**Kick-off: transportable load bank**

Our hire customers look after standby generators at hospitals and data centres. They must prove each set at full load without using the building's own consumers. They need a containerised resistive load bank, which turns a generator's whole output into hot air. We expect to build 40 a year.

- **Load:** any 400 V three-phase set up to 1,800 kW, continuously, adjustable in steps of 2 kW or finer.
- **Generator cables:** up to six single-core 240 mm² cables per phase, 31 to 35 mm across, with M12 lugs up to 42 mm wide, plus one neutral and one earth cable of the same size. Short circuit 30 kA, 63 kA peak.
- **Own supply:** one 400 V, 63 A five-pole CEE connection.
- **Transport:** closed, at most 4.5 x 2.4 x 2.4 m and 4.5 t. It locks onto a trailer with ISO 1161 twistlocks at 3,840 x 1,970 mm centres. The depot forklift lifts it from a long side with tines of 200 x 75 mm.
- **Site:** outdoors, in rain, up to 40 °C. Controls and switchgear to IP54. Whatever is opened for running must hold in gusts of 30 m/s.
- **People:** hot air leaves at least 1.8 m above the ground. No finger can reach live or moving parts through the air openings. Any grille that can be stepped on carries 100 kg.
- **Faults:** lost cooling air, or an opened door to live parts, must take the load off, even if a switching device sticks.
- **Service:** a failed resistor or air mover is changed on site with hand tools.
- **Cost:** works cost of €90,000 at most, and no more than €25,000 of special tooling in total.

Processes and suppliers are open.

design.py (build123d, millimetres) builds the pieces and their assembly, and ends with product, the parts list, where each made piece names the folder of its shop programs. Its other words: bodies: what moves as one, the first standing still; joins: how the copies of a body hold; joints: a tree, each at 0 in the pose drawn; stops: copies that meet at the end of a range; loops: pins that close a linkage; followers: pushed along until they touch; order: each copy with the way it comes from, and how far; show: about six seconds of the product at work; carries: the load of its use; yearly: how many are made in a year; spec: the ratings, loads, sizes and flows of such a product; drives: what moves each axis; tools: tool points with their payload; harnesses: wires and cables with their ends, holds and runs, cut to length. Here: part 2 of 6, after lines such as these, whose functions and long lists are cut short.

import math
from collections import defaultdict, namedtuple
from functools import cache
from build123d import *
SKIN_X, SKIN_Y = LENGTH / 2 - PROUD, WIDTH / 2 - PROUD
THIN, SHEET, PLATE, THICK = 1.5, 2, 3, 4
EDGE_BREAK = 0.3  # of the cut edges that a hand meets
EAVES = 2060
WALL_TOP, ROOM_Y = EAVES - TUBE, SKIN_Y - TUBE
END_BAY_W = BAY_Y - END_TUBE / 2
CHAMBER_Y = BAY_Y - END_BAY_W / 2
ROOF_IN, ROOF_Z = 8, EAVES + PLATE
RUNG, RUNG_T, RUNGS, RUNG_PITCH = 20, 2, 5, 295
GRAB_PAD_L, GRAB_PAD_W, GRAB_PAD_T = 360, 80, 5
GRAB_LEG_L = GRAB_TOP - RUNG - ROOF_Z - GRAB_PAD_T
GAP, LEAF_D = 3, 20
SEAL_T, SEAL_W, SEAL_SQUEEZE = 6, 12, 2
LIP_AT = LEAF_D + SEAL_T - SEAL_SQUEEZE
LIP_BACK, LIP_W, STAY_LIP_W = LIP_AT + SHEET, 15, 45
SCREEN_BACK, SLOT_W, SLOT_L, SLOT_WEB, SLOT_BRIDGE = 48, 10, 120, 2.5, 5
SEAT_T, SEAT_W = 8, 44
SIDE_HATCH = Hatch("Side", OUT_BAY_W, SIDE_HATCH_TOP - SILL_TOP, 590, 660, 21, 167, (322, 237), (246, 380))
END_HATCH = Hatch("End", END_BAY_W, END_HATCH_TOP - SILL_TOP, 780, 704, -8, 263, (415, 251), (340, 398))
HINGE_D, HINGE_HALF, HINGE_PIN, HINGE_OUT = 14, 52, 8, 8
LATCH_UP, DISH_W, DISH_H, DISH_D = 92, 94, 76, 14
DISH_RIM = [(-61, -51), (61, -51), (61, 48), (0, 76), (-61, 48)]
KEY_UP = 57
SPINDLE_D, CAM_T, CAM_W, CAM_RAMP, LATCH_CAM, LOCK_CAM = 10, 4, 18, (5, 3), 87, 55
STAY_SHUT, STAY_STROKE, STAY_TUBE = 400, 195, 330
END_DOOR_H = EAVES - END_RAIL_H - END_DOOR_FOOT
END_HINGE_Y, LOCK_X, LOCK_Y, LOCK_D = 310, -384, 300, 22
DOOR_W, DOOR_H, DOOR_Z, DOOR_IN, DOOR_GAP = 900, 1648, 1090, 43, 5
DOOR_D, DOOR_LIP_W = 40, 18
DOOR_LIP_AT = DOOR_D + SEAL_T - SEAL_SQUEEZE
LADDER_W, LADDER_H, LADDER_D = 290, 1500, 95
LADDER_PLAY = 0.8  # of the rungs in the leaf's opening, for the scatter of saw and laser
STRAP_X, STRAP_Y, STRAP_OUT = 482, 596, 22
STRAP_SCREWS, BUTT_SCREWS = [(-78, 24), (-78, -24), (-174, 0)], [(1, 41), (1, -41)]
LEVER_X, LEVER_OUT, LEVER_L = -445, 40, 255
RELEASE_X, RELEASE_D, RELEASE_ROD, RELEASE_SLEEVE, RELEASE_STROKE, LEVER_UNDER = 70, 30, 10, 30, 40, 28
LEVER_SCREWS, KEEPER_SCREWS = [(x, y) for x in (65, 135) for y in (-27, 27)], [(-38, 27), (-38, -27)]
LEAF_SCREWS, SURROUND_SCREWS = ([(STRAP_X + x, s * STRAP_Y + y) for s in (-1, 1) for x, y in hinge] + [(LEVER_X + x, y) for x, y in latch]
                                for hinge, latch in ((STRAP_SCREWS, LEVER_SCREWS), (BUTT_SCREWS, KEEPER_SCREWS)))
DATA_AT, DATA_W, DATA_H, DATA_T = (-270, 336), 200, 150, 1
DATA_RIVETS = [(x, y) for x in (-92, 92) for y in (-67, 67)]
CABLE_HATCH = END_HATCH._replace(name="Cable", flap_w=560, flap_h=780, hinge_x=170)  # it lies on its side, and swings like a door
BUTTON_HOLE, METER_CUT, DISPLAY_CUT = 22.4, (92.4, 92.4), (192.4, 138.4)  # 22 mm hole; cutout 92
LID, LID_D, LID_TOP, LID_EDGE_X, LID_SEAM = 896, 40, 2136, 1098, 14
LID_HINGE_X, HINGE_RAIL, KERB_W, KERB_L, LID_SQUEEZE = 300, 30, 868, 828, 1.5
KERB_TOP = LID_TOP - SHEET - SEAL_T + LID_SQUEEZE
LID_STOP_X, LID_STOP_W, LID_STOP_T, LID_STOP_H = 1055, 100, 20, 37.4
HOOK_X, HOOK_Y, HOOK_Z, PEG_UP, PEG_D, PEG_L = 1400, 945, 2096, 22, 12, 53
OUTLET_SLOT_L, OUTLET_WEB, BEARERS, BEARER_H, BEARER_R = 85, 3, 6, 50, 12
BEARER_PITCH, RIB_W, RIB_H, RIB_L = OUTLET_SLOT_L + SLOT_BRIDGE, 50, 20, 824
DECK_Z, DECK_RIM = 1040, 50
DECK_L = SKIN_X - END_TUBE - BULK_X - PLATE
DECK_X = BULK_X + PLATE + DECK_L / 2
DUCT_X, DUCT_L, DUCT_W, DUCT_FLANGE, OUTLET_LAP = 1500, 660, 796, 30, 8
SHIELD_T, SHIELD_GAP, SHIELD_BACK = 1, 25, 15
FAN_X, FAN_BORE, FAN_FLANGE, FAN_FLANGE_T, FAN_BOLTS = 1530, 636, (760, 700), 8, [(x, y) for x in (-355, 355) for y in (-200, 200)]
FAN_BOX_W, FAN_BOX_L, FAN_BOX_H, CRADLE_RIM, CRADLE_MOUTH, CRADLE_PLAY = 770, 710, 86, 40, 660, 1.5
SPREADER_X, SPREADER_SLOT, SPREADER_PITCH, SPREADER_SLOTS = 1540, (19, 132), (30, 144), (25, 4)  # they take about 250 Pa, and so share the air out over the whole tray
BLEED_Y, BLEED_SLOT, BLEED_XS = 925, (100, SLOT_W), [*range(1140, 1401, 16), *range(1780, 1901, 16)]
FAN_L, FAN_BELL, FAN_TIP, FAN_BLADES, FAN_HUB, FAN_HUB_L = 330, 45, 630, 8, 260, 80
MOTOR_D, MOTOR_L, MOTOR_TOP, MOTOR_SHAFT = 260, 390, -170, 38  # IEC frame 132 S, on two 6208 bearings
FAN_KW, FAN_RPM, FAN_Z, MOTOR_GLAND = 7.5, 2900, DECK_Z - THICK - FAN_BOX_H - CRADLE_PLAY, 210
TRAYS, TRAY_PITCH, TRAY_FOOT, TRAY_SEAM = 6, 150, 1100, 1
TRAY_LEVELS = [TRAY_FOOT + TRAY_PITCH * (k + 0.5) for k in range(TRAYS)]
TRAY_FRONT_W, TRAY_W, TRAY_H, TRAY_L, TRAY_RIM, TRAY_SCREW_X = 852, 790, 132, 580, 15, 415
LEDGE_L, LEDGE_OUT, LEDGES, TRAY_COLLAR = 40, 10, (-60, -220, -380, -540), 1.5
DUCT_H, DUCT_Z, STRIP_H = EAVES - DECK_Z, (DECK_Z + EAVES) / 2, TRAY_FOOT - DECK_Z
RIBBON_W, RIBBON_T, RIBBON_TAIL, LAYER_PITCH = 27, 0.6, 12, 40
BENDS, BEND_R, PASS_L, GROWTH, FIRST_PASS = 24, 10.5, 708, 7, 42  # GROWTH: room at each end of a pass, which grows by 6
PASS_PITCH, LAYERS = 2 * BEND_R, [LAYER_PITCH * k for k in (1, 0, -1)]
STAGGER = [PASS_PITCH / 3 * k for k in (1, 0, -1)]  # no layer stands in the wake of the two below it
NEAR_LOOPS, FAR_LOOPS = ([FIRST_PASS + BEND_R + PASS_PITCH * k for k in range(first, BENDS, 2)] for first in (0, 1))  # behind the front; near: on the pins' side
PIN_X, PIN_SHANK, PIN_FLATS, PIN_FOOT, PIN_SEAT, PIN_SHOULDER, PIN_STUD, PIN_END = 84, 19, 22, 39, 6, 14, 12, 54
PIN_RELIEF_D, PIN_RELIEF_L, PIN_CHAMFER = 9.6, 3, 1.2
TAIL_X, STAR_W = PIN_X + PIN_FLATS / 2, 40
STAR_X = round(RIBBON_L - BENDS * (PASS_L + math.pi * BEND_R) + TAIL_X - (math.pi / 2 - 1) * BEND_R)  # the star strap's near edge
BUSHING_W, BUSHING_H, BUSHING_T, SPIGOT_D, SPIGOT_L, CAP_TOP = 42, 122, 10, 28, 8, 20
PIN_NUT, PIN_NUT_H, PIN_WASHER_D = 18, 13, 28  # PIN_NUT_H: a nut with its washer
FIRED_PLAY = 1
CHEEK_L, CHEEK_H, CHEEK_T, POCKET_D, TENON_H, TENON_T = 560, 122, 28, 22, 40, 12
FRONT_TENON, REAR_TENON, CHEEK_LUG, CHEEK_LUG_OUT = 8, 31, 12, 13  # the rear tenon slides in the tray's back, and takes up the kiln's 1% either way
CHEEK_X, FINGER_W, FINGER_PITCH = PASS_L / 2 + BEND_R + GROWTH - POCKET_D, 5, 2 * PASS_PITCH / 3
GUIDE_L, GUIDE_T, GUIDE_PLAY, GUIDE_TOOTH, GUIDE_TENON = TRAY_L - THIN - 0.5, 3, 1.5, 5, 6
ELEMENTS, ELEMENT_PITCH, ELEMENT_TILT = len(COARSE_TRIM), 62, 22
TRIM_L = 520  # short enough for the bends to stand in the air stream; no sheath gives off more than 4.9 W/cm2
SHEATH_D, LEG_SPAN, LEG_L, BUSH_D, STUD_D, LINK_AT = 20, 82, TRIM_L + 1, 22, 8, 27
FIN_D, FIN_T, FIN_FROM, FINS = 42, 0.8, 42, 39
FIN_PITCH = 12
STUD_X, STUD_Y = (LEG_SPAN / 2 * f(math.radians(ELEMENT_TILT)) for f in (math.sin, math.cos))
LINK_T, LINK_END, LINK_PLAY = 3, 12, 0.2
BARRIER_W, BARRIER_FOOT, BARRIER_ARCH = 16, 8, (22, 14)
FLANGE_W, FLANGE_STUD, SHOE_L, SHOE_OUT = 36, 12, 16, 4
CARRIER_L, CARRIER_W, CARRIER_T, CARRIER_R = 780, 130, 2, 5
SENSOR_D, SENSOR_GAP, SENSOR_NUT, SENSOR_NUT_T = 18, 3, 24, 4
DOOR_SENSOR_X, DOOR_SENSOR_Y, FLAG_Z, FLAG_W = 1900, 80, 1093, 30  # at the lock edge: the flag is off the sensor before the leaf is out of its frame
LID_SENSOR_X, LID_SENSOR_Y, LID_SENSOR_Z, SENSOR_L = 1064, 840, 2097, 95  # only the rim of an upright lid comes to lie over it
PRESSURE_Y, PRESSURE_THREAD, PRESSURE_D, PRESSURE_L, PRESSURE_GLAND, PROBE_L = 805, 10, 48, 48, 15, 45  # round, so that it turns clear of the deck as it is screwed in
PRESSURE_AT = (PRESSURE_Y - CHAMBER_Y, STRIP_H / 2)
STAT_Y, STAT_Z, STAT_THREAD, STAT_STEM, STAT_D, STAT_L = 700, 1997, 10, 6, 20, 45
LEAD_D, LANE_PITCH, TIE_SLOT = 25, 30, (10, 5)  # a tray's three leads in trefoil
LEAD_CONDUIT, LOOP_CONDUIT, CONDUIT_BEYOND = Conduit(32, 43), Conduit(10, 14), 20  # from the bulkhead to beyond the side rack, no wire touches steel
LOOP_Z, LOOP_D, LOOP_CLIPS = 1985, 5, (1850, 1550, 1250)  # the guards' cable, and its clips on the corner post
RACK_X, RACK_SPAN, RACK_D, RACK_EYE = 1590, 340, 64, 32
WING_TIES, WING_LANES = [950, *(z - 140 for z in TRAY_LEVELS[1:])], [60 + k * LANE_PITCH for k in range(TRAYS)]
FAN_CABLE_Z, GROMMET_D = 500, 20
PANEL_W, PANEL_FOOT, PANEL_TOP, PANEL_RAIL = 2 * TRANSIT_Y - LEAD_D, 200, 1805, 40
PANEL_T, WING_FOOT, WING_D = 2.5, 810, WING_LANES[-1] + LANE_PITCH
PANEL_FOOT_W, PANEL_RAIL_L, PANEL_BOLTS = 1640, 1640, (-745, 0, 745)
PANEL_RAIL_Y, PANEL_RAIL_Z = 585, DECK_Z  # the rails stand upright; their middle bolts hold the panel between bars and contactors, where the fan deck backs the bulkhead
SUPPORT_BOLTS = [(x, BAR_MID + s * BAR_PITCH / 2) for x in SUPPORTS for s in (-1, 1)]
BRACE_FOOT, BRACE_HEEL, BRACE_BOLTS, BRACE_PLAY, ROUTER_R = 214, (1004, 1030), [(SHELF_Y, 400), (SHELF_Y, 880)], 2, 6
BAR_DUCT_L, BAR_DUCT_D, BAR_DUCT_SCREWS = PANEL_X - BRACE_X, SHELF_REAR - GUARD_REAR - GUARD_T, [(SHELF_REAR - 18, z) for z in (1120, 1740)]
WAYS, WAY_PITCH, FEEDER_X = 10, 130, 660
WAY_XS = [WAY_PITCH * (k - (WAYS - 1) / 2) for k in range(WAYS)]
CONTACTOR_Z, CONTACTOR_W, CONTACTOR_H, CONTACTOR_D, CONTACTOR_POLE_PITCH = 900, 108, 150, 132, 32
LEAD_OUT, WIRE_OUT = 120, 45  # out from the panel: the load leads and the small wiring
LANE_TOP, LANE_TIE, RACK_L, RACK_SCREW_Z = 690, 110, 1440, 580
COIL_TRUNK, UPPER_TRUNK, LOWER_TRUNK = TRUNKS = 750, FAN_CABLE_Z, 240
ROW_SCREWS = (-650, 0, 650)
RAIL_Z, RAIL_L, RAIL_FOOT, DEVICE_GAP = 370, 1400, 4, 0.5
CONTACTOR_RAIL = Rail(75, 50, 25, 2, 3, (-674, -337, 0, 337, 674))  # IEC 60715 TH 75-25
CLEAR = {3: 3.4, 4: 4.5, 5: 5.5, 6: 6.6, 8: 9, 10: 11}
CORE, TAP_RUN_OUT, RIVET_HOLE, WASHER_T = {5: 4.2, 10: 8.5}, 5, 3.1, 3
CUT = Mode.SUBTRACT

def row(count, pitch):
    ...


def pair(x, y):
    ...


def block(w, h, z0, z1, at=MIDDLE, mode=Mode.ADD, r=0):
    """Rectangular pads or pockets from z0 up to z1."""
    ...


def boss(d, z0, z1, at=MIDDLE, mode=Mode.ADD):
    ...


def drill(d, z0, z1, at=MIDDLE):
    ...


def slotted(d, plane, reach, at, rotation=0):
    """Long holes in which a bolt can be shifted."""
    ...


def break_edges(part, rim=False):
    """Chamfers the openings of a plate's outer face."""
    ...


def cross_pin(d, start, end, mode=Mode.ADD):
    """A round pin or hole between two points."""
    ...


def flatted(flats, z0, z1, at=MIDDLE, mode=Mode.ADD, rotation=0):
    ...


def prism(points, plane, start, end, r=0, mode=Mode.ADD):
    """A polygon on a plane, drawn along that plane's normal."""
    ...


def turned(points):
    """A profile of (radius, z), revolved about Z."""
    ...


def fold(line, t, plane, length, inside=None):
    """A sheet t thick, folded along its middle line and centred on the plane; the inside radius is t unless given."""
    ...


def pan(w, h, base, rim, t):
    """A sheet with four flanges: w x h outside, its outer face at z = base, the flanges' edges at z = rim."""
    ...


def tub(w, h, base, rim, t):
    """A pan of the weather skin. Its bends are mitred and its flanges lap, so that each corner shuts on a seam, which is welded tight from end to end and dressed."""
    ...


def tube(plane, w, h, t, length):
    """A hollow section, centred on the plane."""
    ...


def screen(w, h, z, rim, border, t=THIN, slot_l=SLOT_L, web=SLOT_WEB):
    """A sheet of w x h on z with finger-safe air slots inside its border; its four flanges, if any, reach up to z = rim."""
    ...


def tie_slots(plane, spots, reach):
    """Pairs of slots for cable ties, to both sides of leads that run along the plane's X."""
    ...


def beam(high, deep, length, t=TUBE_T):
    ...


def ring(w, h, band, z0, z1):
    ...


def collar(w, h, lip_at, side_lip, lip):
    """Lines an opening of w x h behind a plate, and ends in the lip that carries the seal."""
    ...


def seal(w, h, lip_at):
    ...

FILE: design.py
def bearer_line():
    x = DUCT_W / 2 - OUTLET_LAP - THICK / 2
    return [at for k, y in enumerate(row(BEARERS, BEARER_PITCH)) for at in pair((-1) ** k * x, y)]


def make_screen_bearer():
    """A flat bar on edge, bent to and fro under the outlet screen's bridges, so that a man may tread there"""
    with BuildPart() as p:
        fold(bearer_line(), THICK, Plane.XY, BEARER_H, BEARER_R - THICK / 2)
    return p.part


def make_kerb():
    with BuildPart() as p:
        tub(KERB_W, KERB_L, 0, ROOF_Z - KERB_TOP, SHEET)
        block(KERB_W - 2 * DOOR_LIP_W, KERB_L - 2 * DOOR_LIP_W, -SHEET, 0, mode=CUT, r=3)
    return p.part


def make_lid_seal():
    return ring(KERB_W - 10, KERB_L - 10, SEAL_W, 0, SEAL_T)


def make_roof_lid():
    with BuildPart() as p:
        tub(LID, LID, 0, -LID_D, SHEET)
        rim = p.edges().group_by(Axis.Z)[0].filter_by(lambda edge: edge.length > LID / 2)
        chamfer(rim.sort_by_distance((0, 0, 0))[-4:], EDGE_BREAK)  # it is lifted by its rim
    return p.part


def make_lid_rib():  # a closed section: four carry a man on the shut lid, and one of them leads the wind's twist into the stay
    return beam(RIB_W, RIB_H, RIB_L, RUNG_T)


def make_hinge_rail():
    return beam(HINGE_RAIL, HINGE_RAIL, 2 * LID + LID_SEAM, RUNG_T)


def make_lid_stop():  # two open lids lean on it, and spare their stays the wind's pull
    with BuildPart() as p:
        block(LID_STOP_W, LID_STOP_T, 0, LID_STOP_H)
    return p.part


def make_lid_peg():
    with BuildPart() as p:
        boss(PEG_D, 0, PEG_L)
    return p.part


def make_lid_latch_base():
    foot = ROOF_Z - HOOK_Z
    with BuildPart() as p:
        prism([(-24, foot), (24, foot), (10, 12), (-10, 12)], Plane.XY, -THICK, 0)
        block(48, THICK, -36, 0, [(0, foot + THICK / 2)])
        turned([(0, 0), (4, 0), (4, 26.2), (7, 26.2), (7, 29), (0, 29)])
    return p.part


def make_lid_lever_right():
    """Its hook lies over the peg, and its handle hangs toward -X."""
    under, back = PEG_UP + PEG_D / 2 + 0.2, PEG_D / 2
    with BuildPart() as p:
        prism([(back, 0), (16, 0), (20, 30), (10, 41), (-9, 39), (-9, under), (back, under)], Plane.XY, 0.1, 8)
        boss(24, 0.1, 26)
        prism([(10, 0), (12, 40), (-6, 42), (-78, -16), (-68, -27), (-16, 12), (-10, 0)], Plane.XY, 16, 26, r=3)
        drill(8.2, 0, 26)
    return p.part


def make_lid_lever_left():
    with BuildPart() as p:
        add(mirror(make_lid_lever_right(), Plane.YZ, mode=Mode.PRIVATE))
    return p.part


def make_grab_pad():  # it spreads a climber's pull over the roof sheet
    with BuildPart() as p:
        block(GRAB_PAD_L, GRAB_PAD_W, 0, GRAB_PAD_T)
    return p.part


def make_grab_leg():
    with BuildPart() as p:
        with BuildSketch(Plane.XZ):
            RectangleRounded(RUNG, RUNG, RUNG_T)
        extrude(amount=GRAB_LEG_L / 2, both=True)
    return p.part


# ---------------------------------------------------------------- Hatches
def hatch_screws(hatch):
    (x, pitch_y), (pitch_x, y) = hatch.side_screws, hatch.top_screws
    return [(s * x, v) for s in (-1, 1) for v in row(4, pitch_y)] + [(u, s * y) for s in (-1, 1) for u in row(3, pitch_x)]


def hatch_seat(hatch):
    with BuildPart() as p:
        add(ring(hatch.w, hatch.h, SEAT_W, -PLATE - SEAT_T, -PLATE))
        drill(8, -PLATE - SEAT_T, 0, hatch_screws(hatch))
    return p.part


def hatch_frame(hatch):
    with BuildPart() as p:
        block(hatch.w - 4, hatch.h - 4, -PLATE, 0, r=2)
        block(hatch.flap_w + GAP, hatch.flap_h + GAP, -PLATE, 0, [(0, hatch.flap_up)], CUT)
        break_edges(p, rim=True)
        drill(CLEAR[8], -PLATE, 0, hatch_screws(hatch))
    return p.part


def inlet_screen(hatch):
    return screen(hatch.flap_w - GAP, hatch.flap_h - GAP, -SCREEN_BACK, -LIP_BACK, 12)


def flap(hatch):
    with BuildPart() as p:
        tub(hatch.flap_w - GAP, hatch.flap_h - GAP, 0, -LEAF_D, SHEET)
        block(DISH_W, DISH_H, -SHEET, 0, [(0, LATCH_UP - hatch.flap_h / 2)], CUT, r=8)
    return p.part


def make_side_hatch_seat():
    return hatch_seat(SIDE_HATCH)


def make_end_hatch_seat():
    return hatch_seat(END_HATCH)


def make_side_hatch_frame():
    return hatch_frame(SIDE_HATCH)


def make_end_hatch_frame():
    return hatch_frame(END_HATCH)


def make_side_hatch_collar():
    return collar(SIDE_HATCH.flap_w + GAP, SIDE_HATCH.flap_h + GAP, LIP_AT, STAY_LIP_W, LIP_W)


def make_end_hatch_collar():
    return collar(END_HATCH.flap_w + GAP, END_HATCH.flap_h + GAP, LIP_AT, STAY_LIP_W, LIP_W)


def make_side_flap_seal():
    return seal(SIDE_HATCH.flap_w + GAP, SIDE_HATCH.flap_h + GAP, LIP_AT)


def make_end_flap_seal():
    return seal(END_HATCH.flap_w + GAP, END_HATCH.flap_h + GAP, LIP_AT)


def make_side_inlet_screen():
    return inlet_screen(SIDE_HATCH)


def make_end_inlet_screen():
    return inlet_screen(END_HATCH)


def make_side_flap():
    return flap(SIDE_HATCH)


def make_end_flap():
    return flap(END_HATCH)


def make_cable_flap():
    return flap(CABLE_HATCH)


def make_cable_hatch_collar():
    return collar(CABLE_HATCH.flap_w + GAP, CABLE_HATCH.flap_h + GAP, LIP_AT, LIP_W, LIP_W)


def make_cable_flap_seal():
    return seal(CABLE_HATCH.flap_w + GAP, CABLE_HATCH.flap_h + GAP, LIP_AT)


# ---------------------------------------------------------------- Doors
def make_service_door():
    """Hinged at +X."""
    with BuildPart() as p:
        tub(END_BAY_W - 2 * GAP, END_DOOR_H - 2 * GAP, 0, -LEAF_D, SHEET)
        drill(BUTTON_HOLE, -SHEET, 0, [(LOCK_X, s * LOCK_Y) for s in (-1, 1)])
    return p.part


def make_service_door_lip():
    return ring(END_BAY_W, END_DOOR_H, LIP_W, -LIP_BACK, -LIP_AT)


def make_service_door_seal():
    return seal(END_BAY_W, END_DOOR_H, LIP_AT)


def make_control_collar():
    return collar(END_BAY_W, END_DOOR_H, LIP_AT, LIP_W, LIP_W)


def make_ladder_door():
    with BuildPart() as p:
        tub(DOOR_W, DOOR_H, 0, -DOOR_D, PLATE)
        block(LADDER_W + LADDER_PLAY, LADDER_H, -PLATE, 0, mode=CUT)
        break_edges(p)
        drill(6, -PLATE, 0, LEAF_SCREWS)
        drill(RELEASE_D + 0.5, -PLATE, 0, [(LEVER_X + RELEASE_X, 0)])  # under the latch's gasket
        drill(RIVET_HOLE, -PLATE, 0, [(DATA_AT[0] + x, DATA_AT[1] + y) for x, y in DATA_RIVETS])
    return p.part


def make_ladder_recess():
    with BuildPart() as p:
        tub(LADDER_W + 2 * SHEET, LADDER_H + 2 * SHEET, -LADDER_D - SHEET, -PLATE, SHEET)
    return p.part


def make_rung():
    return beam(RUNG, RUNG, LADDER_W, RUNG_T)


def make_door_collar():
    return collar(DOOR_W + 2 * DOOR_GAP, DOOR_H + 2 * DOOR_GAP, DOOR_LIP_AT, DOOR_LIP_W, DOOR_LIP_W)


def make_door_seal():
    return seal(DOOR_W + 2 * DOOR_GAP, DOOR_H + 2 * DOOR_GAP, DOOR_LIP_AT)


def make_door_flag():  # reaches in over the lip, to lie above the door's sensor
    m = PLATE / 2
    with BuildPart() as p:
        fold([(FLAG_W, -m), (m, -m), (m, DOOR_SENSOR_X - SENSOR_D / 2 - SKIN_X)], PLATE, Plane.YZ, FLAG_W)
    return p.part


def make_sensor_bracket():
    with BuildPart() as p:
        block(56, 54, -THICK, 0, [(-9, 9)], r=4)
        drill(SENSOR_D, -THICK, 0)
    return p.part


def make_data_plate():
    with BuildPart() as p:
        block(DATA_W, DATA_H, 0, DATA_T, r=3)
        break_edges(p, rim=True)
        drill(RIVET_HOLE, 0, DATA_T, DATA_RIVETS)
    return p.part


# ---------------------------------------------------------------- Bought door hardware
def hinge_knuckle(x0, x1):
    """Half of a weld-on hinge about X; its weld lies toward +Y."""
    cross_pin(HINGE_D, (x0, 0, 0), (x1, 0, 0))
    prism([(2, -HINGE_OUT), (13, -HINGE_OUT), (6, -3), (2, -5)], Plane.YZ, x0 + 2, x1 - 2)


def hinge_pin(hand):
    with BuildPart() as p:
        hinge_knuckle(*sorted((0, -hand * HINGE_HALF)))
        cross_pin(HINGE_PIN, (0, 0, 0), (hand * (HINGE_HALF - 2), 0, 0))
    return p.part


def make_hinge_pin_right():
    return hinge_pin(1)


def make_hinge_pin_left():
    return hinge_pin(-1)


def make_hinge_socket():
    with BuildPart() as p:
        hinge_knuckle(-HINGE_HALF / 2, HINGE_HALF / 2)
        cross_pin(HINGE_PIN + 0.2, (-HINGE_HALF, 0, 0), (HINGE_HALF, 0, 0), CUT)
    return p.part


def make_latch_dish():
    with BuildPart() as p:
        prism(DISH_RIM, Plane.XY, 0, 2.5, r=10)
        block(DISH_W, DISH_H, -DISH_D, 0, r=8)
        block(DISH_W - 4, DISH_H - 4, SHEET - DISH_D, 2.5, mode=CUT, r=6)
        boss(LOCK_D, -LIP_BACK, -DISH_D)
        drill(SPINDLE_D + 0.2, -LIP_BACK, 0)
    return p.part


def make_latch_bracket():  # its captive nut draws the dish against the flap
    with BuildPart() as p:
        block(DISH_W + 14, 36, -DISH_D - 4, -SHEET)
        block(DISH_W + 6, 36, -DISH_D - 1, -SHEET, mode=CUT)
        flatted(27, -DISH_D - 10, -DISH_D - 4)
        drill(LOCK_D, -LIP_BACK, 0)
    return p.part


def make_barrel_nut():
    with BuildPart() as p:
        flatted(27, -SHEET - 6, -SHEET)
        drill(LOCK_D, -SHEET - 6, 0)
    return p.part


def make_key_cap():
    with BuildPart() as p:
        prism([(-25, KEY_UP), (0, KEY_UP - 16), (25, KEY_UP), (0, KEY_UP + 17)], Plane.XY, 2.5, 10, r=7)
    return p.part


def make_t_handle():
    """Folded into its dish."""
    floor = SHEET - DISH_D
    with BuildPart() as p:
        boss(26, floor, 0)
        prism([(-7, 0), (7, 0), (8, 12), (27, 14), (25, 25), (-25, 25), (-27, 14), (-8, 12)], Plane.XY, floor + 4, 1, r=3)
        boss(SPINDLE_D, -LIP_BACK - CAM_T - 8, floor)
    return p.part


def cam(reach):
    """With its nut; it reaches toward -Y, behind the lip, where the ramp round its tip draws the leaf onto the seal"""
    with BuildPart() as p:
        with BuildSketch(Plane.XY.offset(-LIP_BACK)):
            with Locations((0, (CAM_W / 2 - reach) / 2)):
                SlotOverall(reach + CAM_W / 2, CAM_W, rotation=90)
        extrude(amount=-CAM_T)
        crest = p.faces().sort_by(Axis.Z)[-1]
        chamfer(crest.edges(), *CAM_RAMP, reference=crest)
        boss(LOCK_D, -LIP_BACK - CAM_T, -LIP_BACK)
        flatted(15, -LIP_BACK - CAM_T - 6, -LIP_BACK - CAM_T)
        drill(SPINDLE_D, -SCREEN_BACK, 0)
    return p.part


def make_latch_cam():
    return cam(LATCH_CAM)


def make_lock_cam():
    return cam(LOCK_CAM)


def make_lock_body():
    with BuildPart() as p:
        bore = SPINDLE_D / 2 + 0.1
        turned([(bore, -LIP_BACK), (LOCK_D / 2, -LIP_BACK), (LOCK_D / 2, 0), (15, 0), (14, 4), (9, 5), (9, -6), (bore, -6)])
    return p.part


def make_lock_insert():
    with BuildPart() as p:
        boss(SPINDLE_D, -LIP_BACK - CAM_T - 8, -6)
        boss(17, -6, -3)
        block(7, 7, -3, 3)
    return p.part


def stay_foot(stay):
    half = stay.eye / 2 + stay.sheet
    with BuildPart() as p:
        block(stay.foot, 30, -stay.up, stay.sheet - stay.up)
        block(stay.sheet, stay.tube, -stay.up, stay.pin, [(x, 0) for x in row(2, stay.eye + stay.sheet + 0.2)])
        cross_pin(stay.pin, (-half, 0, 0), (half, 0, 0))
    return p.part


def stay_eye(stay, toward):
    half = stay.eye / 2
    cross_pin(stay.tube, (-half, 0, 0), (half, 0, 0))
    block(stay.eye, 20, -half, half, [(0, toward * 10)])
    cross_pin(stay.pin + 0.2, (-half, 0, 0), (half, 0, 0), CUT)


def stay_tube(stay):
    with BuildPart() as p:
        stay_eye(stay, 1)
        cross_pin(stay.tube, (0, 19, 0), (0, STAY_TUBE, 0))
        cross_pin(stay.bore + 0.2, (0, STAY_TUBE - STAY_STROKE - 31, 0), (0, STAY_TUBE - 10, 0), CUT)
        cross_pin(stay.rod + 0.2, (0, STAY_TUBE - 10, 0), (0, STAY_TUBE, 0), CUT)
    return p.part


def stay_rod(stay):
    head = STAY_TUBE - 10 - STAY_STROKE - STAY_SHUT
    with BuildPart() as p:
        stay_eye(stay, -1)
        cross_pin(stay.rod, (0, -19, 0), (0, head, 0))
        cross_pin(stay.bore, (0, head, 0), (0, head - 20, 0))
    return p.part


def make_hinge_butt():
    with BuildPart() as p:
        block(38, 100, 0, 5, [(1, 0)], r=9)
        for y in (-32, 21):
            prism([(-16, 5), (18, 5), (11, STRAP_OUT), (-11, STRAP_OUT)], Plane.XZ, -y - 11, -y)
            cross_pin(22, (0, y, STRAP_OUT), (0, y + 11, STRAP_OUT))
        cross_pin(10, (0, -34, STRAP_OUT), (0, 34, STRAP_OUT))
        drill(CLEAR[6], 0, 5, BUTT_SCREWS)
    return p.part


def make_hinge_strap():
    with BuildPart() as p:
        prism([(-188, -19), (-85, -34), (-42, -29), (-42, 29), (-85, 34), (-188, 19)], Plane.XY, 0, 5, r=10)
        prism([(-164, 5), (-60, 5), (-60, 25), (-150, 14)], Plane.XZ, -11, 11)
        prism([(-70, 5), (-44, 5), (-28, 15), (0, 14), (0, 32), (-45, 29), (-68, 20)], Plane.XZ, -20.9, 20.9)
        cross_pin(22, (0, -20.9, STRAP_OUT), (0, 20.9, STRAP_OUT))
        cross_pin(10.2, (0, -21, STRAP_OUT), (0, 21, STRAP_OUT), CUT)
        drill(CLEAR[6], 0, 5, STRAP_SCREWS)
    return p.part


def make_door_latch_body():
    with BuildPart() as p:
        prism([(2, -20), (38, -20), (55, -35), (145, -35), (158, -22), (158, 22), (145, 35), (55, 35), (38, 20), (2, 20)], Plane.XY, 0, 5, r=3)
        for y in (-19, 13):
            prism([(2, 5), (150, 5), (140, 24), (40, 48), (-8, 48), (-8, 30)], Plane.XZ, y, y + 6)
        block(16, 26, 5, 24, [(110, 0)])
        cross_pin(8, (0, -19, LEVER_OUT), (0, 19, LEVER_OUT))
        drill(CLEAR[6], 0, 5, LEVER_SCREWS)
        boss(RELEASE_D, -RELEASE_SLEEVE, 0, [(RELEASE_X, 0)])  # sealed guide of the inside release
        drill(RELEASE_ROD + 0.2, -RELEASE_SLEEVE, 5, [(RELEASE_X, 0)])
    return p.part


def make_door_lever():
    with BuildPart() as p:
        prism([(-24, 16), (-6, 16), (14, LEVER_UNDER), (95, LEVER_UNDER), (98, 24), (122, 24), (150, 30), (LEVER_L, 30), (LEVER_L, 38), (150, 44), (20, 51), (-10, 50), (-10, 22), (-24, 22)], Plane.XZ, -12.9, 12.9, r=2)
        boss(22, 46, 54, [(18, 0)])  # key barrel
        cross_pin(8.2, (0, -13, LEVER_OUT), (0, 13, LEVER_OUT), CUT)
    return p.part


def make_door_release():
    """Pushed from the room, it lifts the lever out of the keeper, whether the key is turned or not"""
    knob, r = -RELEASE_SLEEVE - RELEASE_STROKE, RELEASE_ROD / 2
    with BuildPart() as p:
        turned([(0, knob - 14), (RELEASE_D / 2 - 4, knob - 14), (RELEASE_D / 2, knob - 10), (RELEASE_D / 2, knob), (r, knob), (r, LEVER_UNDER - r), (1, LEVER_UNDER), (0, LEVER_UNDER)])
    return p.part


def make_door_keeper():
    with BuildPart() as p:
        prism([(-72, -14), (-45, -36), (-28, -36), (-16, -18), (-16, 18), (-28, 36), (-45, 36), (-72, 14)], Plane.XY, 0, 5, r=4)
        prism([(-68, 5), (-28, 5), (-28, 22), (-17, 22), (-17, 27), (-30, 42), (-48, 42)], Plane.XZ, -14, 14)
        drill(CLEAR[6], 0, 5, KEEPER_SCREWS)
    return p.part


# ---------------------------------------------------------------- Fans and ducts
def make_fan_deck():
    """A field of slots under each stack spreads the fan's ring of air over corners and middle alike.

    Slots along its sides keep the space round the ducts at the fans' suction, below the switch room's pressure: what leaks between the trays goes back to the fans.
    """
    across, along = (row(count, pitch) for count, pitch in zip(SPREADER_SLOTS, SPREADER_PITCH))
    with BuildPart() as p:
        pan(2 * ROOM_Y, DECK_L, 0, -DECK_RIM, THICK)
        block(*SPREADER_SLOT, -THICK, 0, [(s * CHAMBER_Y + x, DECK_X - SPREADER_X + y) for s in (-1, 1) for x in across for y in along], CUT)
        block(*BLEED_SLOT, -THICK, 0, [at for x in BLEED_XS for at in pair(BLEED_Y, DECK_X - x)], CUT)
        drill(SENSOR_D, -THICK, 0, pair(DOOR_SENSOR_Y, DECK_X - DOOR_SENSOR_X))
    return p.part


def make_fan_box():
    """The pressure chamber between a fan and the deck's slots."""
    with BuildPart() as p:
        pan(FAN_BOX_W, FAN_BOX_L, 0, FAN_BOX_H, PLATE)
        drill(FAN_BORE, 0, PLATE)
    return p.part


def make_fan_cradle():
    """The fan's flange slides in from -Y on its ledge, whose top is z = 0; the bolts only lock it there."""
    u, v, m = (FAN_BOX_W + THICK) / 2, (FAN_BOX_L + THICK) / 2, -THICK / 2
    with BuildPart() as p:
        fold([(-u, CRADLE_RIM), (-u, m), (u, m), (u, CRADLE_RIM)], THICK, Plane.XZ, FAN_BOX_L - 2 * THICK)
        fold([(0, m), (v, m), (v, CRADLE_RIM)], THICK, Plane.YZ, FAN_BOX_W - 2 * THICK)
        drill(CRADLE_MOUTH, -THICK, 0)
        block(CRADLE_MOUTH, FAN_BOX_L, -THICK, 0, [(0, -FAN_BOX_L / 2)], CUT)
        drill(CLEAR[8], -THICK, 0, FAN_BOLTS)
    return p.part

def make_fan_casing():
    """Flange, barrel, bell mouth, and four vanes that carry the motor."""
    r = FAN_BORE / 2
    with BuildPart() as p:
        with BuildSketch(Plane.XZ):
            with Locations((r + FAN_BELL, -FAN_L)):
                Circle(FAN_BELL)
                Circle(FAN_BELL - PLATE, mode=CUT)
                Rectangle(FAN_BELL, FAN_BELL, align=Align.MAX, mode=Mode.INTERSECT)
            with Locations((r, 0)):
                Rectangle(PLATE, FAN_L, align=(Align.MIN, Align.MAX))
        revolve(axis=Axis.Z)
        block(*FAN_FLANGE, -FAN_FLANGE_T, 0, r=20)
        drill(FAN_BORE, -FAN_FLANGE_T, 0)
        with Locations((0, 0, 20 - FAN_L)), PolarLocations(MOTOR_D / 2, 4, 45):
            Box(r + 1 - MOTOR_D / 2, 6, 120, align=(Align.MIN, Align.CENTER, Align.MIN))
        drill(8, -FAN_FLANGE_T, 0, FAN_BOLTS)
    return p.part


def make_fan_motor():
    r, foot = MOTOR_D / 2, MOTOR_TOP - MOTOR_L
    with BuildPart() as p:
        turned([(0, foot), (r - 50, foot), (r - 18, foot + 30), (r - 18, MOTOR_TOP - 20), (50, MOTOR_TOP), (0, MOTOR_TOP)])
        with Locations((0, 0, foot + 45)), PolarLocations(r, 24):
            Box(22, 6, MOTOR_L - 80, align=(Align.MAX, Align.CENTER, Align.MIN))
        block(110, 80, foot + 15, foot + 130, [(0, r + 15)], r=8)  # terminal box
        cross_pin(24, (0, r, FAN_CABLE_Z - FAN_Z), (0, MOTOR_GLAND, FAN_CABLE_Z - FAN_Z))
        drill(MOTOR_SHAFT + 0.1, foot + 30, MOTOR_TOP)
        drill(124, foot + 70, MOTOR_TOP - 60)
    return p.part


def make_fan_rotor():
    """The motor's rotor and shaft, with the impeller keyed on. It turns anticlockwise from above: each blade's low edge leads, and its flatter side faces the trays."""
    foot, hub = MOTOR_TOP - MOTOR_L, MOTOR_TOP + 10
    sections = []
    for radius, chord, angle in ((FAN_HUB / 2 - 14, 95, 42), (FAN_TIP / 2 - 3, 80, 20)):
        with BuildSketch(Plane.YZ.offset(radius)) as aerofoil:
            with Locations((0, hub + FAN_HUB_L / 2)):
                Polygon((-chord / 2, 0), (0, -6), (chord / 2, 0), (0, 3), rotation=-angle, align=None)
        sections.append(aerofoil.sketch)
    with BuildPart() as p:
        blade = loft(sections, ruled=True, mode=Mode.PRIVATE)
        boss(FAN_HUB, hub, hub + FAN_HUB_L)
        with PolarLocations(0, FAN_BLADES):
            add(blade)
        drill(FAN_HUB - 40, hub + 20, hub + FAN_HUB_L)
        boss(80, hub, hub + FAN_HUB_L)
        boss(MOTOR_SHAFT, foot + 32, hub)
        boss(122, foot + 70.1, MOTOR_TOP - 60.1)
    return p.part


def duct_wall():
    """Its flanges' face is z = 0, and the duct lies behind it. The thermostat's stem passes its back, to the left or the right."""
    u, m, edge = (DUCT_W + SHEET) / 2, -SHEET / 2, DUCT_W / 2 + DUCT_FLANGE
    with BuildPart() as p:
        fold([(-edge, m), (-u, m), (-u, m - DUCT_L), (u, m - DUCT_L), (u, m), (edge, m)], SHEET, Plane.XZ, DUCT_H)
        drill(STAT_STEM + 2, -2 * DUCT_L, 0, pair(STAT_Y - CHAMBER_Y, STAT_Z - DUCT_Z))
    return p.part


def ledges():
    """The root of each ledge's upper face."""
    return [(s * DUCT_W / 2, level - TRAY_H / 2 - DUCT_Z, z) for s in (-1, 1) for level in TRAY_LEVELS for z in LEDGES]


def tray_screws():
    return [at for z in TRAY_LEVELS for at in pair(TRAY_SCREW_X, z - DUCT_Z)]


def make_duct_liner():
    """Lanced ledges carry the trays, and drawn collars take their screws."""
    with BuildPart() as p:
        add(duct_wall())
        with Locations(*[(x, y + LEDGE_OUT / 2, z) for x, y, z in ledges()]):
            Box(2 * SHEET, LEDGE_OUT, LEDGE_L, mode=CUT)
        with Locations(*[(x - math.copysign(LEDGE_OUT / 2, x), y - SHEET / 2, z) for x, y, z in ledges()]):
            Box(LEDGE_OUT, SHEET, LEDGE_L)
        boss(6 + SHEET, -SHEET - TRAY_COLLAR, -SHEET, tray_screws())
        drill(6, -SHEET - TRAY_COLLAR, 0, tray_screws())
    return p.part


def make_heat_shield():
    u, back = DUCT_W / 2 + SHEET + SHIELD_GAP, -DUCT_L - SHEET - SHIELD_BACK
    with BuildPart() as p:
        fold([(-u, -SHEET), (-u, back), (u, back), (u, -SHEET)], SHIELD_T, Plane.XZ, DUCT_H)
        drill(STAT_STEM + 2, -2 * DUCT_L, 0, pair(STAT_Y - CHAMBER_Y, STAT_Z - DUCT_Z))
    return p.part


def tray_face(height):
    y = (height - SHEET) / 2
    fold([(-y, TRAY_RIM), (-y, SHEET / 2), (y, SHEET / 2), (y, TRAY_RIM)], SHEET, Plane.YZ, TRAY_FRONT_W)


def make_head_strip():
    with BuildPart() as p:
        tray_face(STRIP_H)
    return p.part


def foot_strip(high):
    """Stands on the deck at y = 0, and shuts the duct up to the lowest tray."""
    with BuildPart() as p:
        block(TRAY_FRONT_W, high, -PLATE / 2, PLATE / 2, [(0, high / 2)])
        drill(PRESSURE_THREAD, -PLATE, PLATE, [PRESSURE_AT])
    return p.part


def make_foot_strip():
    return foot_strip(STRIP_H)


def make_tall_foot_strip():
    """Where there is no trim tray the lowest slot stays empty: the jets from the deck merge in it."""
    return foot_strip(STRIP_H + TRAY_PITCH)


def make_side_rack():
    """Stands on the deck beside the heat shield. Its web, on z = 0, keeps the duct's heat off the conduits, which lie in its flanges."""
    u, m = (RACK_SPAN - THIN) / 2, THIN / 2
    with BuildPart() as p:
        fold([(-u, RACK_D), (-u, m), (u, m), (u, RACK_D)], THIN, Plane.XZ, DUCT_H)
        for conduit, z in (*((LEAD_CONDUIT, z) for z in TRAY_LEVELS), (LOOP_CONDUIT, LOOP_Z)):
            cross_pin(conduit.d, (-RACK_SPAN, z - DUCT_Z, RACK_EYE), (RACK_SPAN, z - DUCT_Z, RACK_EYE), CUT)
    return p.part


def make_pressure_switch():
    """Its Pitot probe stands over a slot of the deck, and feels the air's speed: a stopped fan and a choked outlet both open it."""
    with BuildPart() as p:
        boss(8, -PROBE_L, 0)
        boss(PRESSURE_THREAD, -9, 0)
        flatted(17, 0, 8)
        boss(PRESSURE_D, 8, PRESSURE_L - 10)
        flatted(PRESSURE_GLAND, PRESSURE_L - 10, PRESSURE_L)
        for s in (-1, 1):  # one mouth faces the stream, one its lee
            cross_pin(3, (0, s, 6 - PROBE_L), (0, 4 * s, 6 - PROBE_L), CUT)
    return p.part


def make_thermostat():
    """Screwed through the bulkhead; its stem lies in the exhaust above the top tray."""
    with BuildPart() as p:
        boss(STAT_STEM, -300, 0)
        boss(STAT_THREAD, -9, 0)
        flatted(17, 0, 7)
        boss(STAT_D, 7, STAT_L)
    return p.part


def barrel_sensor(stands):
    """Its face is z = 0 and stands so far off the back of its own lock nut, which jams against the tapped plate."""
    with BuildPart() as p:
        boss(SENSOR_D, 15 - SENSOR_L, 0)
        boss(SENSOR_D - 3, -SENSOR_L, 0)
        flatted(SENSOR_NUT, -stands, SENSOR_NUT_T - stands)
    return p.part


def make_barrel_sensor():
    return barrel_sensor(LID_SENSOR_Z - EAVES + SENSOR_NUT_T)


def make_entry_sensor():
    return barrel_sensor(DOOR_LIP_AT + SHEET - PLATE - SENSOR_GAP)


def make_flap_sensor():
    return barrel_sensor(SCREEN_BACK - SHEET - SENSOR_GAP)


def make_door_sensor():
    high = FLAG_Z - SENSOR_GAP - DECK_Z
    with BuildPart() as p:
        boss(SENSOR_D, -10, high)
        block(28, 22, 0, high - 10, r=3)
    return p.part


# ---------------------------------------------------------------- Ribbon trays
def ribbon(t):
    """From its lap on a flat of the cold pin, to and fro across the tray, to the star strap; the first pass lies at z = 0."""
    start = Plane((TAIL_X + t / 2, 0, BEND_R + RIBBON_TAIL), x_dir=(0, 1, 0), z_dir=(0, 0, -1))
    with BuildPart() as p:
        with BuildLine(Plane.XZ):
            tail = Line((TAIL_X + t / 2, BEND_R + RIBBON_TAIL), (TAIL_X + t / 2, BEND_R))
            JernArc(tail @ 1, tail % 1, BEND_R, 90)
            x, z = TAIL_X + t / 2 + BEND_R, 0
            for side in (1, -1) * (BENDS // 2):
                straight = Line((x, z), (side * PASS_L / 2, z))
                JernArc(straight @ 1, straight % 1, BEND_R, -side * 180)
                x, z = side * PASS_L / 2, z - PASS_PITCH
            Line((x, z), (STAR_X + STAR_W / 2, z))
        with BuildSketch(start):
            Rectangle(RIBBON_W, t)
        sweep()
    return p.part


def make_resistor_ribbon():
    return ribbon(RIBBON_T)


def make_thin_resistor_ribbon():
    return ribbon(RIBBON_T / 2)


def cheek(loops):
    """The ribbons' bends lie on narrow fingers, free to grow, between flutes through which the air rises.

    Only its front end is located, between the shoulder at x = 0 and the lug on its back, so it is used as fired.
    """
    with BuildPart() as p:
        with BuildSketch(Plane.YZ):
            RectangleRounded(CHEEK_H, CHEEK_T, 1, align=(Align.CENTER, Align.MAX))
        extrude(amount=CHEEK_L)
        block(FRONT_TENON + CHEEK_L + REAR_TENON, TENON_H, -TENON_T, 0, [((CHEEK_L + REAR_TENON - FRONT_TENON) / 2, 0)], r=3)
        block(CHEEK_LUG, TENON_H, -CHEEK_T - CHEEK_LUG_OUT, -CHEEK_T, [(CHEEK_LUG / 2, 0)])
        block(2 * PASS_PITCH - FINGER_W, RIBBON_W + FIRED_PLAY, -POCKET_D, 0, [(x, y) for x in loops for y in LAYERS], CUT)
        block(FINGER_PITCH - FINGER_W, CHEEK_H, -POCKET_D, 0, [(x + u, 0) for x in loops for u in row(3, FINGER_PITCH)], CUT)
    return p.part


def make_cheek():
    return cheek(NEAR_LOOPS)


def make_far_cheek():
    return cheek(FAR_LOOPS)


def make_ribbon_guide():
    """Phlogopite, good for 700 C. Its windows slide over the loops; raised into place, it carries the passes and its teeth keep them from fluttering."""
    high, sill = RIBBON_W + FIRED_PLAY, (Align.MIN, Align.CENTER)
    with BuildPart() as p:
        with BuildSketch(Plane.YZ):
            with Locations((0, (THIN - TRAY_L) / 2)):
                Rectangle(TRAY_H - 2, GUIDE_L)
                Rectangle(TENON_H, TRAY_L + 2 * GUIDE_TENON)
            with Locations(*[(y - high / 2, shift - depth) for y, shift in zip(LAYERS, STAGGER) for depth in FAR_LOOPS]):
                Rectangle(high + GUIDE_TOOTH, PASS_PITCH + 2 * GUIDE_PLAY, align=sill, mode=CUT)
                Rectangle(GUIDE_TOOTH, PASS_PITCH - 2 * GUIDE_PLAY, align=sill)
        extrude(amount=GUIDE_T / 2, both=True)
    return p.part


def make_cold_pin():
    """The ribbon is welded to a flat of its hexagon foot, and its stud carries the terminal nuts."""
    r, neck, thread_from = PIN_STUD / 2, PIN_RELIEF_D / 2, PIN_SHOULDER + PIN_RELIEF_L
    with BuildPart() as p:
        flatted(PIN_FLATS, -PIN_FOOT, -PIN_SEAT)
        boss(PIN_SHANK, -PIN_SEAT, PIN_SHOULDER)
        turned([(0, PIN_SHOULDER), (neck, PIN_SHOULDER), (neck, thread_from), (r, thread_from), (r, PIN_END - PIN_CHAMFER), (r - PIN_CHAMFER, PIN_END), (0, PIN_END)])
    return p.part


def make_terminal_nuts():
    """The inner nut clamps cap, front and bushing on the pin, with 5 N m on a spring washer. A spanner holds it while the outer nut is tightened on the lug
    between them, so that no ceramic carries that torque. Drawn as one"""
    with BuildPart() as p:
        flatted(PIN_NUT, 0, 2 * PIN_NUT_H)
        for z in (0, PIN_NUT_H):
            boss(PIN_WASHER_D, z, z + WASHER_T)
        drill(PIN_STUD, 0, 2 * PIN_NUT_H)
    return p.part


def make_star_strap():
    """Stepped to lie behind the three ribbons' ends, just beyond the guide that carries them."""
    steps = [(y + s * (RIBBON_W + SHEET) / 2, shift - SHEET / 2) for y, shift in zip(LAYERS, STAGGER) for s in (1, -1)]
    with BuildPart() as p:
        fold(steps, SHEET, Plane.YZ, STAR_W)
    return p.part


def make_bushing():
    """Behind the tray's front; its sockets keep the pins from turning, and its spigots pass the sheet and enter the cap."""
    poles = [(0, y) for y in LAYERS]
    with BuildPart() as p:
        block(BUSHING_W, BUSHING_H, -BUSHING_T, 0, r=12)
        boss(SPIGOT_D, 0, SPIGOT_L, poles)
        flatted(PIN_FLATS + FIRED_PLAY, -BUSHING_T, -PIN_SEAT, poles, CUT, 90)
        drill(PIN_SHANK + FIRED_PLAY, -BUSHING_T, SPIGOT_L, poles)
    return p.part


def make_bushing_cap():
    poles = [(0, y) for y in LAYERS]
    with BuildPart() as p:
        block(BUSHING_W, BUSHING_H, SHEET, SHEET + BUSHING_T, r=12)
        boss(SPIGOT_D + 6, SHEET, CAP_TOP, poles)
        drill(SPIGOT_D + FIRED_PLAY, 0, SPIGOT_L + FIRED_PLAY, poles)
        drill(PIN_SHANK + FIRED_PLAY, 0, CAP_TOP, poles)
    return p.part


def mortises(z0, z1):
    block(TENON_T + FIRED_PLAY, TENON_H + FIRED_PLAY, z0, z1, pair(CHEEK_X + TENON_T / 2, 0), CUT)
    block(GUIDE_T + 0.4, TENON_H + 0.4, z0, z1, mode=CUT)


def tray_front():
    tray_face(TRAY_PITCH - TRAY_SEAM)
    drill(7, 0, SHEET, pair(TRAY_SCREW_X, 0))


def tray_frame(length):
    """Two sides and a back."""
    u, back = (TRAY_W - THIN) / 2, THIN / 2 - length
    fold([(-u, 0), (-u, back), (u, back), (u, 0)], THIN, Plane.XZ, TRAY_H)


def make_tray_front():
    with BuildPart() as p:
        tray_front()
        mortises(0, SHEET)
        drill(SPIGOT_D + FIRED_PLAY, 0, SHEET, [(PIN_X, y) for y in LAYERS])
    return p.part


def make_tray_frame():
    """The lip of its back shuts the air's way past the ribbons. A tab in each side lies behind a cheek's lug."""
    back, foot, u, tab = THIN / 2 - TRAY_L, -TRAY_H / 2 - 2 * THIN, (TRAY_W - THIN) / 2, -CHEEK_LUG - (FIRED_PLAY + THIN) / 2
    with BuildPart() as p:
        tray_frame(TRAY_L)
        fold([(0, back), (foot, back), (foot, GAP - DUCT_L)], THIN, Plane.YZ, DUCT_W - 2 * (LEDGE_OUT + GAP))
        mortises(-TRAY_L, THIN - TRAY_L)
        block(2 * THIN, TENON_H + 4 * THIN, tab - 3 * THIN, 0, pair(u, 0), CUT)
        for s in (-1, 1):
            fold([(s * u, tab - 3 * THIN), (s * u, tab), (s * (CHEEK_X + CHEEK_T + FIRED_PLAY), tab)], THIN, Plane.XZ, TENON_H)
    return p.part


# ---------------------------------------------------------------- Trim trays
def studs():
    return [(x + s * STUD_X, s * STUD_Y) for x in row(ELEMENTS, ELEMENT_PITCH) for s in (-1, 1)]


def flange_studs():
    return [(x, 0) for x in row(ELEMENTS, ELEMENT_PITCH)]


def element_holes(z0, z1):
    drill(BUSH_D + 0.5, z0, z1, studs())
    drill(CLEAR[STUD_D], z0, z1, flange_studs())


def make_trim_front():
    with BuildPart() as p:
        tray_front()
        element_holes(0, SHEET)
    return p.part


def make_trim_frame():
    """Each element's shoe lies in a slot of its back, free to grow, and the whole element draws out through it; the air passes on both sides of it."""
    with BuildPart() as p:
        tray_frame(TRIM_L)
        with BuildSketch(Plane.XY.offset(-TRIM_L)):
            with GridLocations(ELEMENT_PITCH, 0, ELEMENTS, 1):
                SlotCenterToCenter(LEG_SPAN, FIN_D + 1, rotation=90 - ELEMENT_TILT)
        extrude(amount=THIN, mode=CUT)
    return p.part


@cache
def element(finned):
    """Nickel-chromium coil in magnesium oxide, in a stainless U-tube. Each leg ends in a ferrule, a ceramic bush and a cold pin with two nuts.

    Both ferrules are brazed in a flange, whose stud fixes and earths the element; a shoe braces the legs at the bend.
    """
    legs, r = [(0, y) for y in row(2, LEG_SPAN)], SHEATH_D / 2
    with BuildPart() as leg:
        turned([(0, -LEG_L), (r, -LEG_L), (r, -8), (BUSH_D / 2, -8), (BUSH_D / 2, 6), (8.5, 6), (8.5, LINK_AT - 6), (STUD_D / 2, LINK_AT - 6), (STUD_D / 2, LINK_AT + 15), (0, LINK_AT + 15)])
        for z in (LINK_AT - 6, LINK_AT + LINK_T):
            flatted(13, z, z + 6)
        if finned:
            with Locations(*[(0, 0, -FIN_FROM - FIN_PITCH * k) for k in range(FINS)]):
                Cylinder(FIN_D / 2, FIN_T)
    with BuildPart() as p:
        with BuildSketch(Plane.XY.offset(-LEG_L)):
            with Locations(legs[0]):
                Circle(r)
        revolve(axis=Axis((0, 0, -LEG_L), (1, 0, 0)), revolution_arc=180)
        with Locations(*legs):
            add(leg.part)
        for wide, z, thick in ((FLANGE_W, -CARRIER_T - PLATE, PLATE), (FIN_D, -TRIM_L - SHOE_OUT, SHOE_L)):
            with BuildSketch(Plane.XY.offset(z)):
                SlotCenterToCenter(LEG_SPAN, wide, rotation=90)
            extrude(amount=thick)
        boss(STUD_D, -CARRIER_T, FLANGE_STUD)
    return p.part


def make_finned_element():
    return element(True)


def make_plain_element():
    return element(False)


def make_carrier_plate():
    """Mica under the elements' flanges keeps the heat from the tray's front."""
    with BuildPart() as p:
        block(CARRIER_L, CARRIER_W, -CARRIER_T, 0, r=CARRIER_R)
        element_holes(-CARRIER_T, 0)
    return p.part


def make_star_bar():
    """Its forks open toward -Y, and slip between the nuts of the lower studs; its back lies on the barrier."""
    back = STUD_Y - BARRIER_W / 2 - LINK_PLAY
    with BuildPart() as p:
        block((ELEMENTS - 1) * ELEMENT_PITCH + 2 * LINK_END, back + STUD_D, 0, LINK_T, [(0, (back - STUD_D) / 2)], r=3)
        with BuildSketch():
            with Locations((0, -10)), GridLocations(ELEMENT_PITCH, 0, ELEMENTS, 1):
                SlotCenterToCenter(20, STUD_D + 2 * LINK_PLAY, rotation=90)
        extrude(amount=LINK_T, mode=CUT)
    return p.part


def make_terminal_barrier():
    """Parts the phases from the star point and keeps the leads off the hot front; it arches over the elements' nuts, and the tray's screws pass its feet."""
    with BuildPart() as p:
        with BuildSketch(Plane.XZ):
            Rectangle(TRAY_FRONT_W, LINK_AT + LINK_T - SHEET, align=(Align.CENTER, Align.MIN))
            with Locations(*pair(TRAY_FRONT_W / 2, BARRIER_FOOT)):
                RectangleRounded(TRAY_FRONT_W - CARRIER_L, 2 * LINK_AT, ROUTER_R, align=(Align.CENTER, Align.MIN), mode=CUT)
            with Locations(*flange_studs()):
                RectangleRounded(BARRIER_ARCH[0], 2 * BARRIER_ARCH[1], ROUTER_R, mode=CUT)
        extrude(amount=BARRIER_W / 2, both=True)
        drill(CLEAR[6], 0, BARRIER_FOOT, pair(TRAY_SCREW_X, 0))
    return p.part


# ---------------------------------------------------------------- Bars and switchgear
def make_panel_rail():
    with BuildPart() as p:
        tube(Plane.YZ, PANEL_RAIL, PANEL_RAIL, THICK, PANEL_RAIL_L)
        drill(8, 0, PANEL_RAIL, [(x, 0) for x in PANEL_BOLTS])
    return p.part


def panel_bolts():
    return [(x, PANEL_RAIL_Z + up) for x in (-PANEL_RAIL_Y, PANEL_RAIL_Y) for up in PANEL_BOLTS]


def gear_screws():
    ducts = [at for screw in BAR_DUCT_SCREWS for at in pair(*screw)]
    return [(x, y) for x in ROW_SCREWS for y in (*TRUNKS, RACK_SCREW_Z, RAIL_Z)] + [(x, CONTACTOR_Z) for x in CONTACTOR_RAIL.screws] + ducts


def make_gear_panel():
    """y is the height above the ground. The trays' leads rise on the outside of its two wings, the guards' wires on the inside."""
    u, m = (PANEL_W - PANEL_T) / 2, -PANEL_T / 2
    with BuildPart() as p:
        fold([(-u, WING_D), (-u, m), (u, m), (u, WING_D)], PANEL_T, Plane.XZ.offset(-(WING_FOOT + PANEL_TOP) / 2), PANEL_TOP - WING_FOOT)
        block(PANEL_FOOT_W, WING_FOOT - PANEL_FOOT, -PANEL_T, 0, [(0, (WING_FOOT + PANEL_FOOT) / 2)])
        tie_slots(Plane.YZ, [(z, out) for n, z in enumerate(WING_TIES) for out in WING_LANES[n:]], PANEL_W)
        slotted(CLEAR[8], Plane.XY, PANEL_T, panel_bolts(), 90)
        drill(CLEAR[10], -PANEL_T, 0, SUPPORT_BOLTS)
        drill(2 * GROMMET_D, -PANEL_T, 0, pair(CHAMBER_Y, FAN_CABLE_Z))  # fan cables
        drill(30, -PANEL_T, 0, pair(885, 1750))  # slings
        drill(5, -PANEL_T, 0, gear_screws())
    return p.part


def lane(way_x):
    """The height at which a contactor's leads run to the side: the outermost lie highest."""
    return LANE_TOP - LANE_PITCH * round((WAY_XS[-1] - abs(way_x)) / WAY_PITCH)


def make_lead_rack():
    """The leads under the contactors are tied to its face, with air between them."""
    foot, m, face = lane(WAY_PITCH / 2) - 30, SHEET / 2, LEAD_OUT - (LEAD_D + SHEET) / 2
    ways = WAY_XS[WAYS // 2:]
    with BuildPart() as p:
        fold([(RACK_SCREW_Z + 15, m), (foot, m), (foot, face), (LANE_TOP + 25, face)], SHEET, Plane.YZ, RACK_L)
        tie_slots(Plane.XY.offset(face), [at for x in ways for inner in ways for at in pair(x + LANE_TIE, lane(inner))], SHEET)
        drill(CLEAR[5], 0, SHEET, [(x, RACK_SCREW_Z) for x in ROW_SCREWS])
        drill(16, face - m, face + m, [(x, RACK_SCREW_Z) for x in ROW_SCREWS])
    return p.part
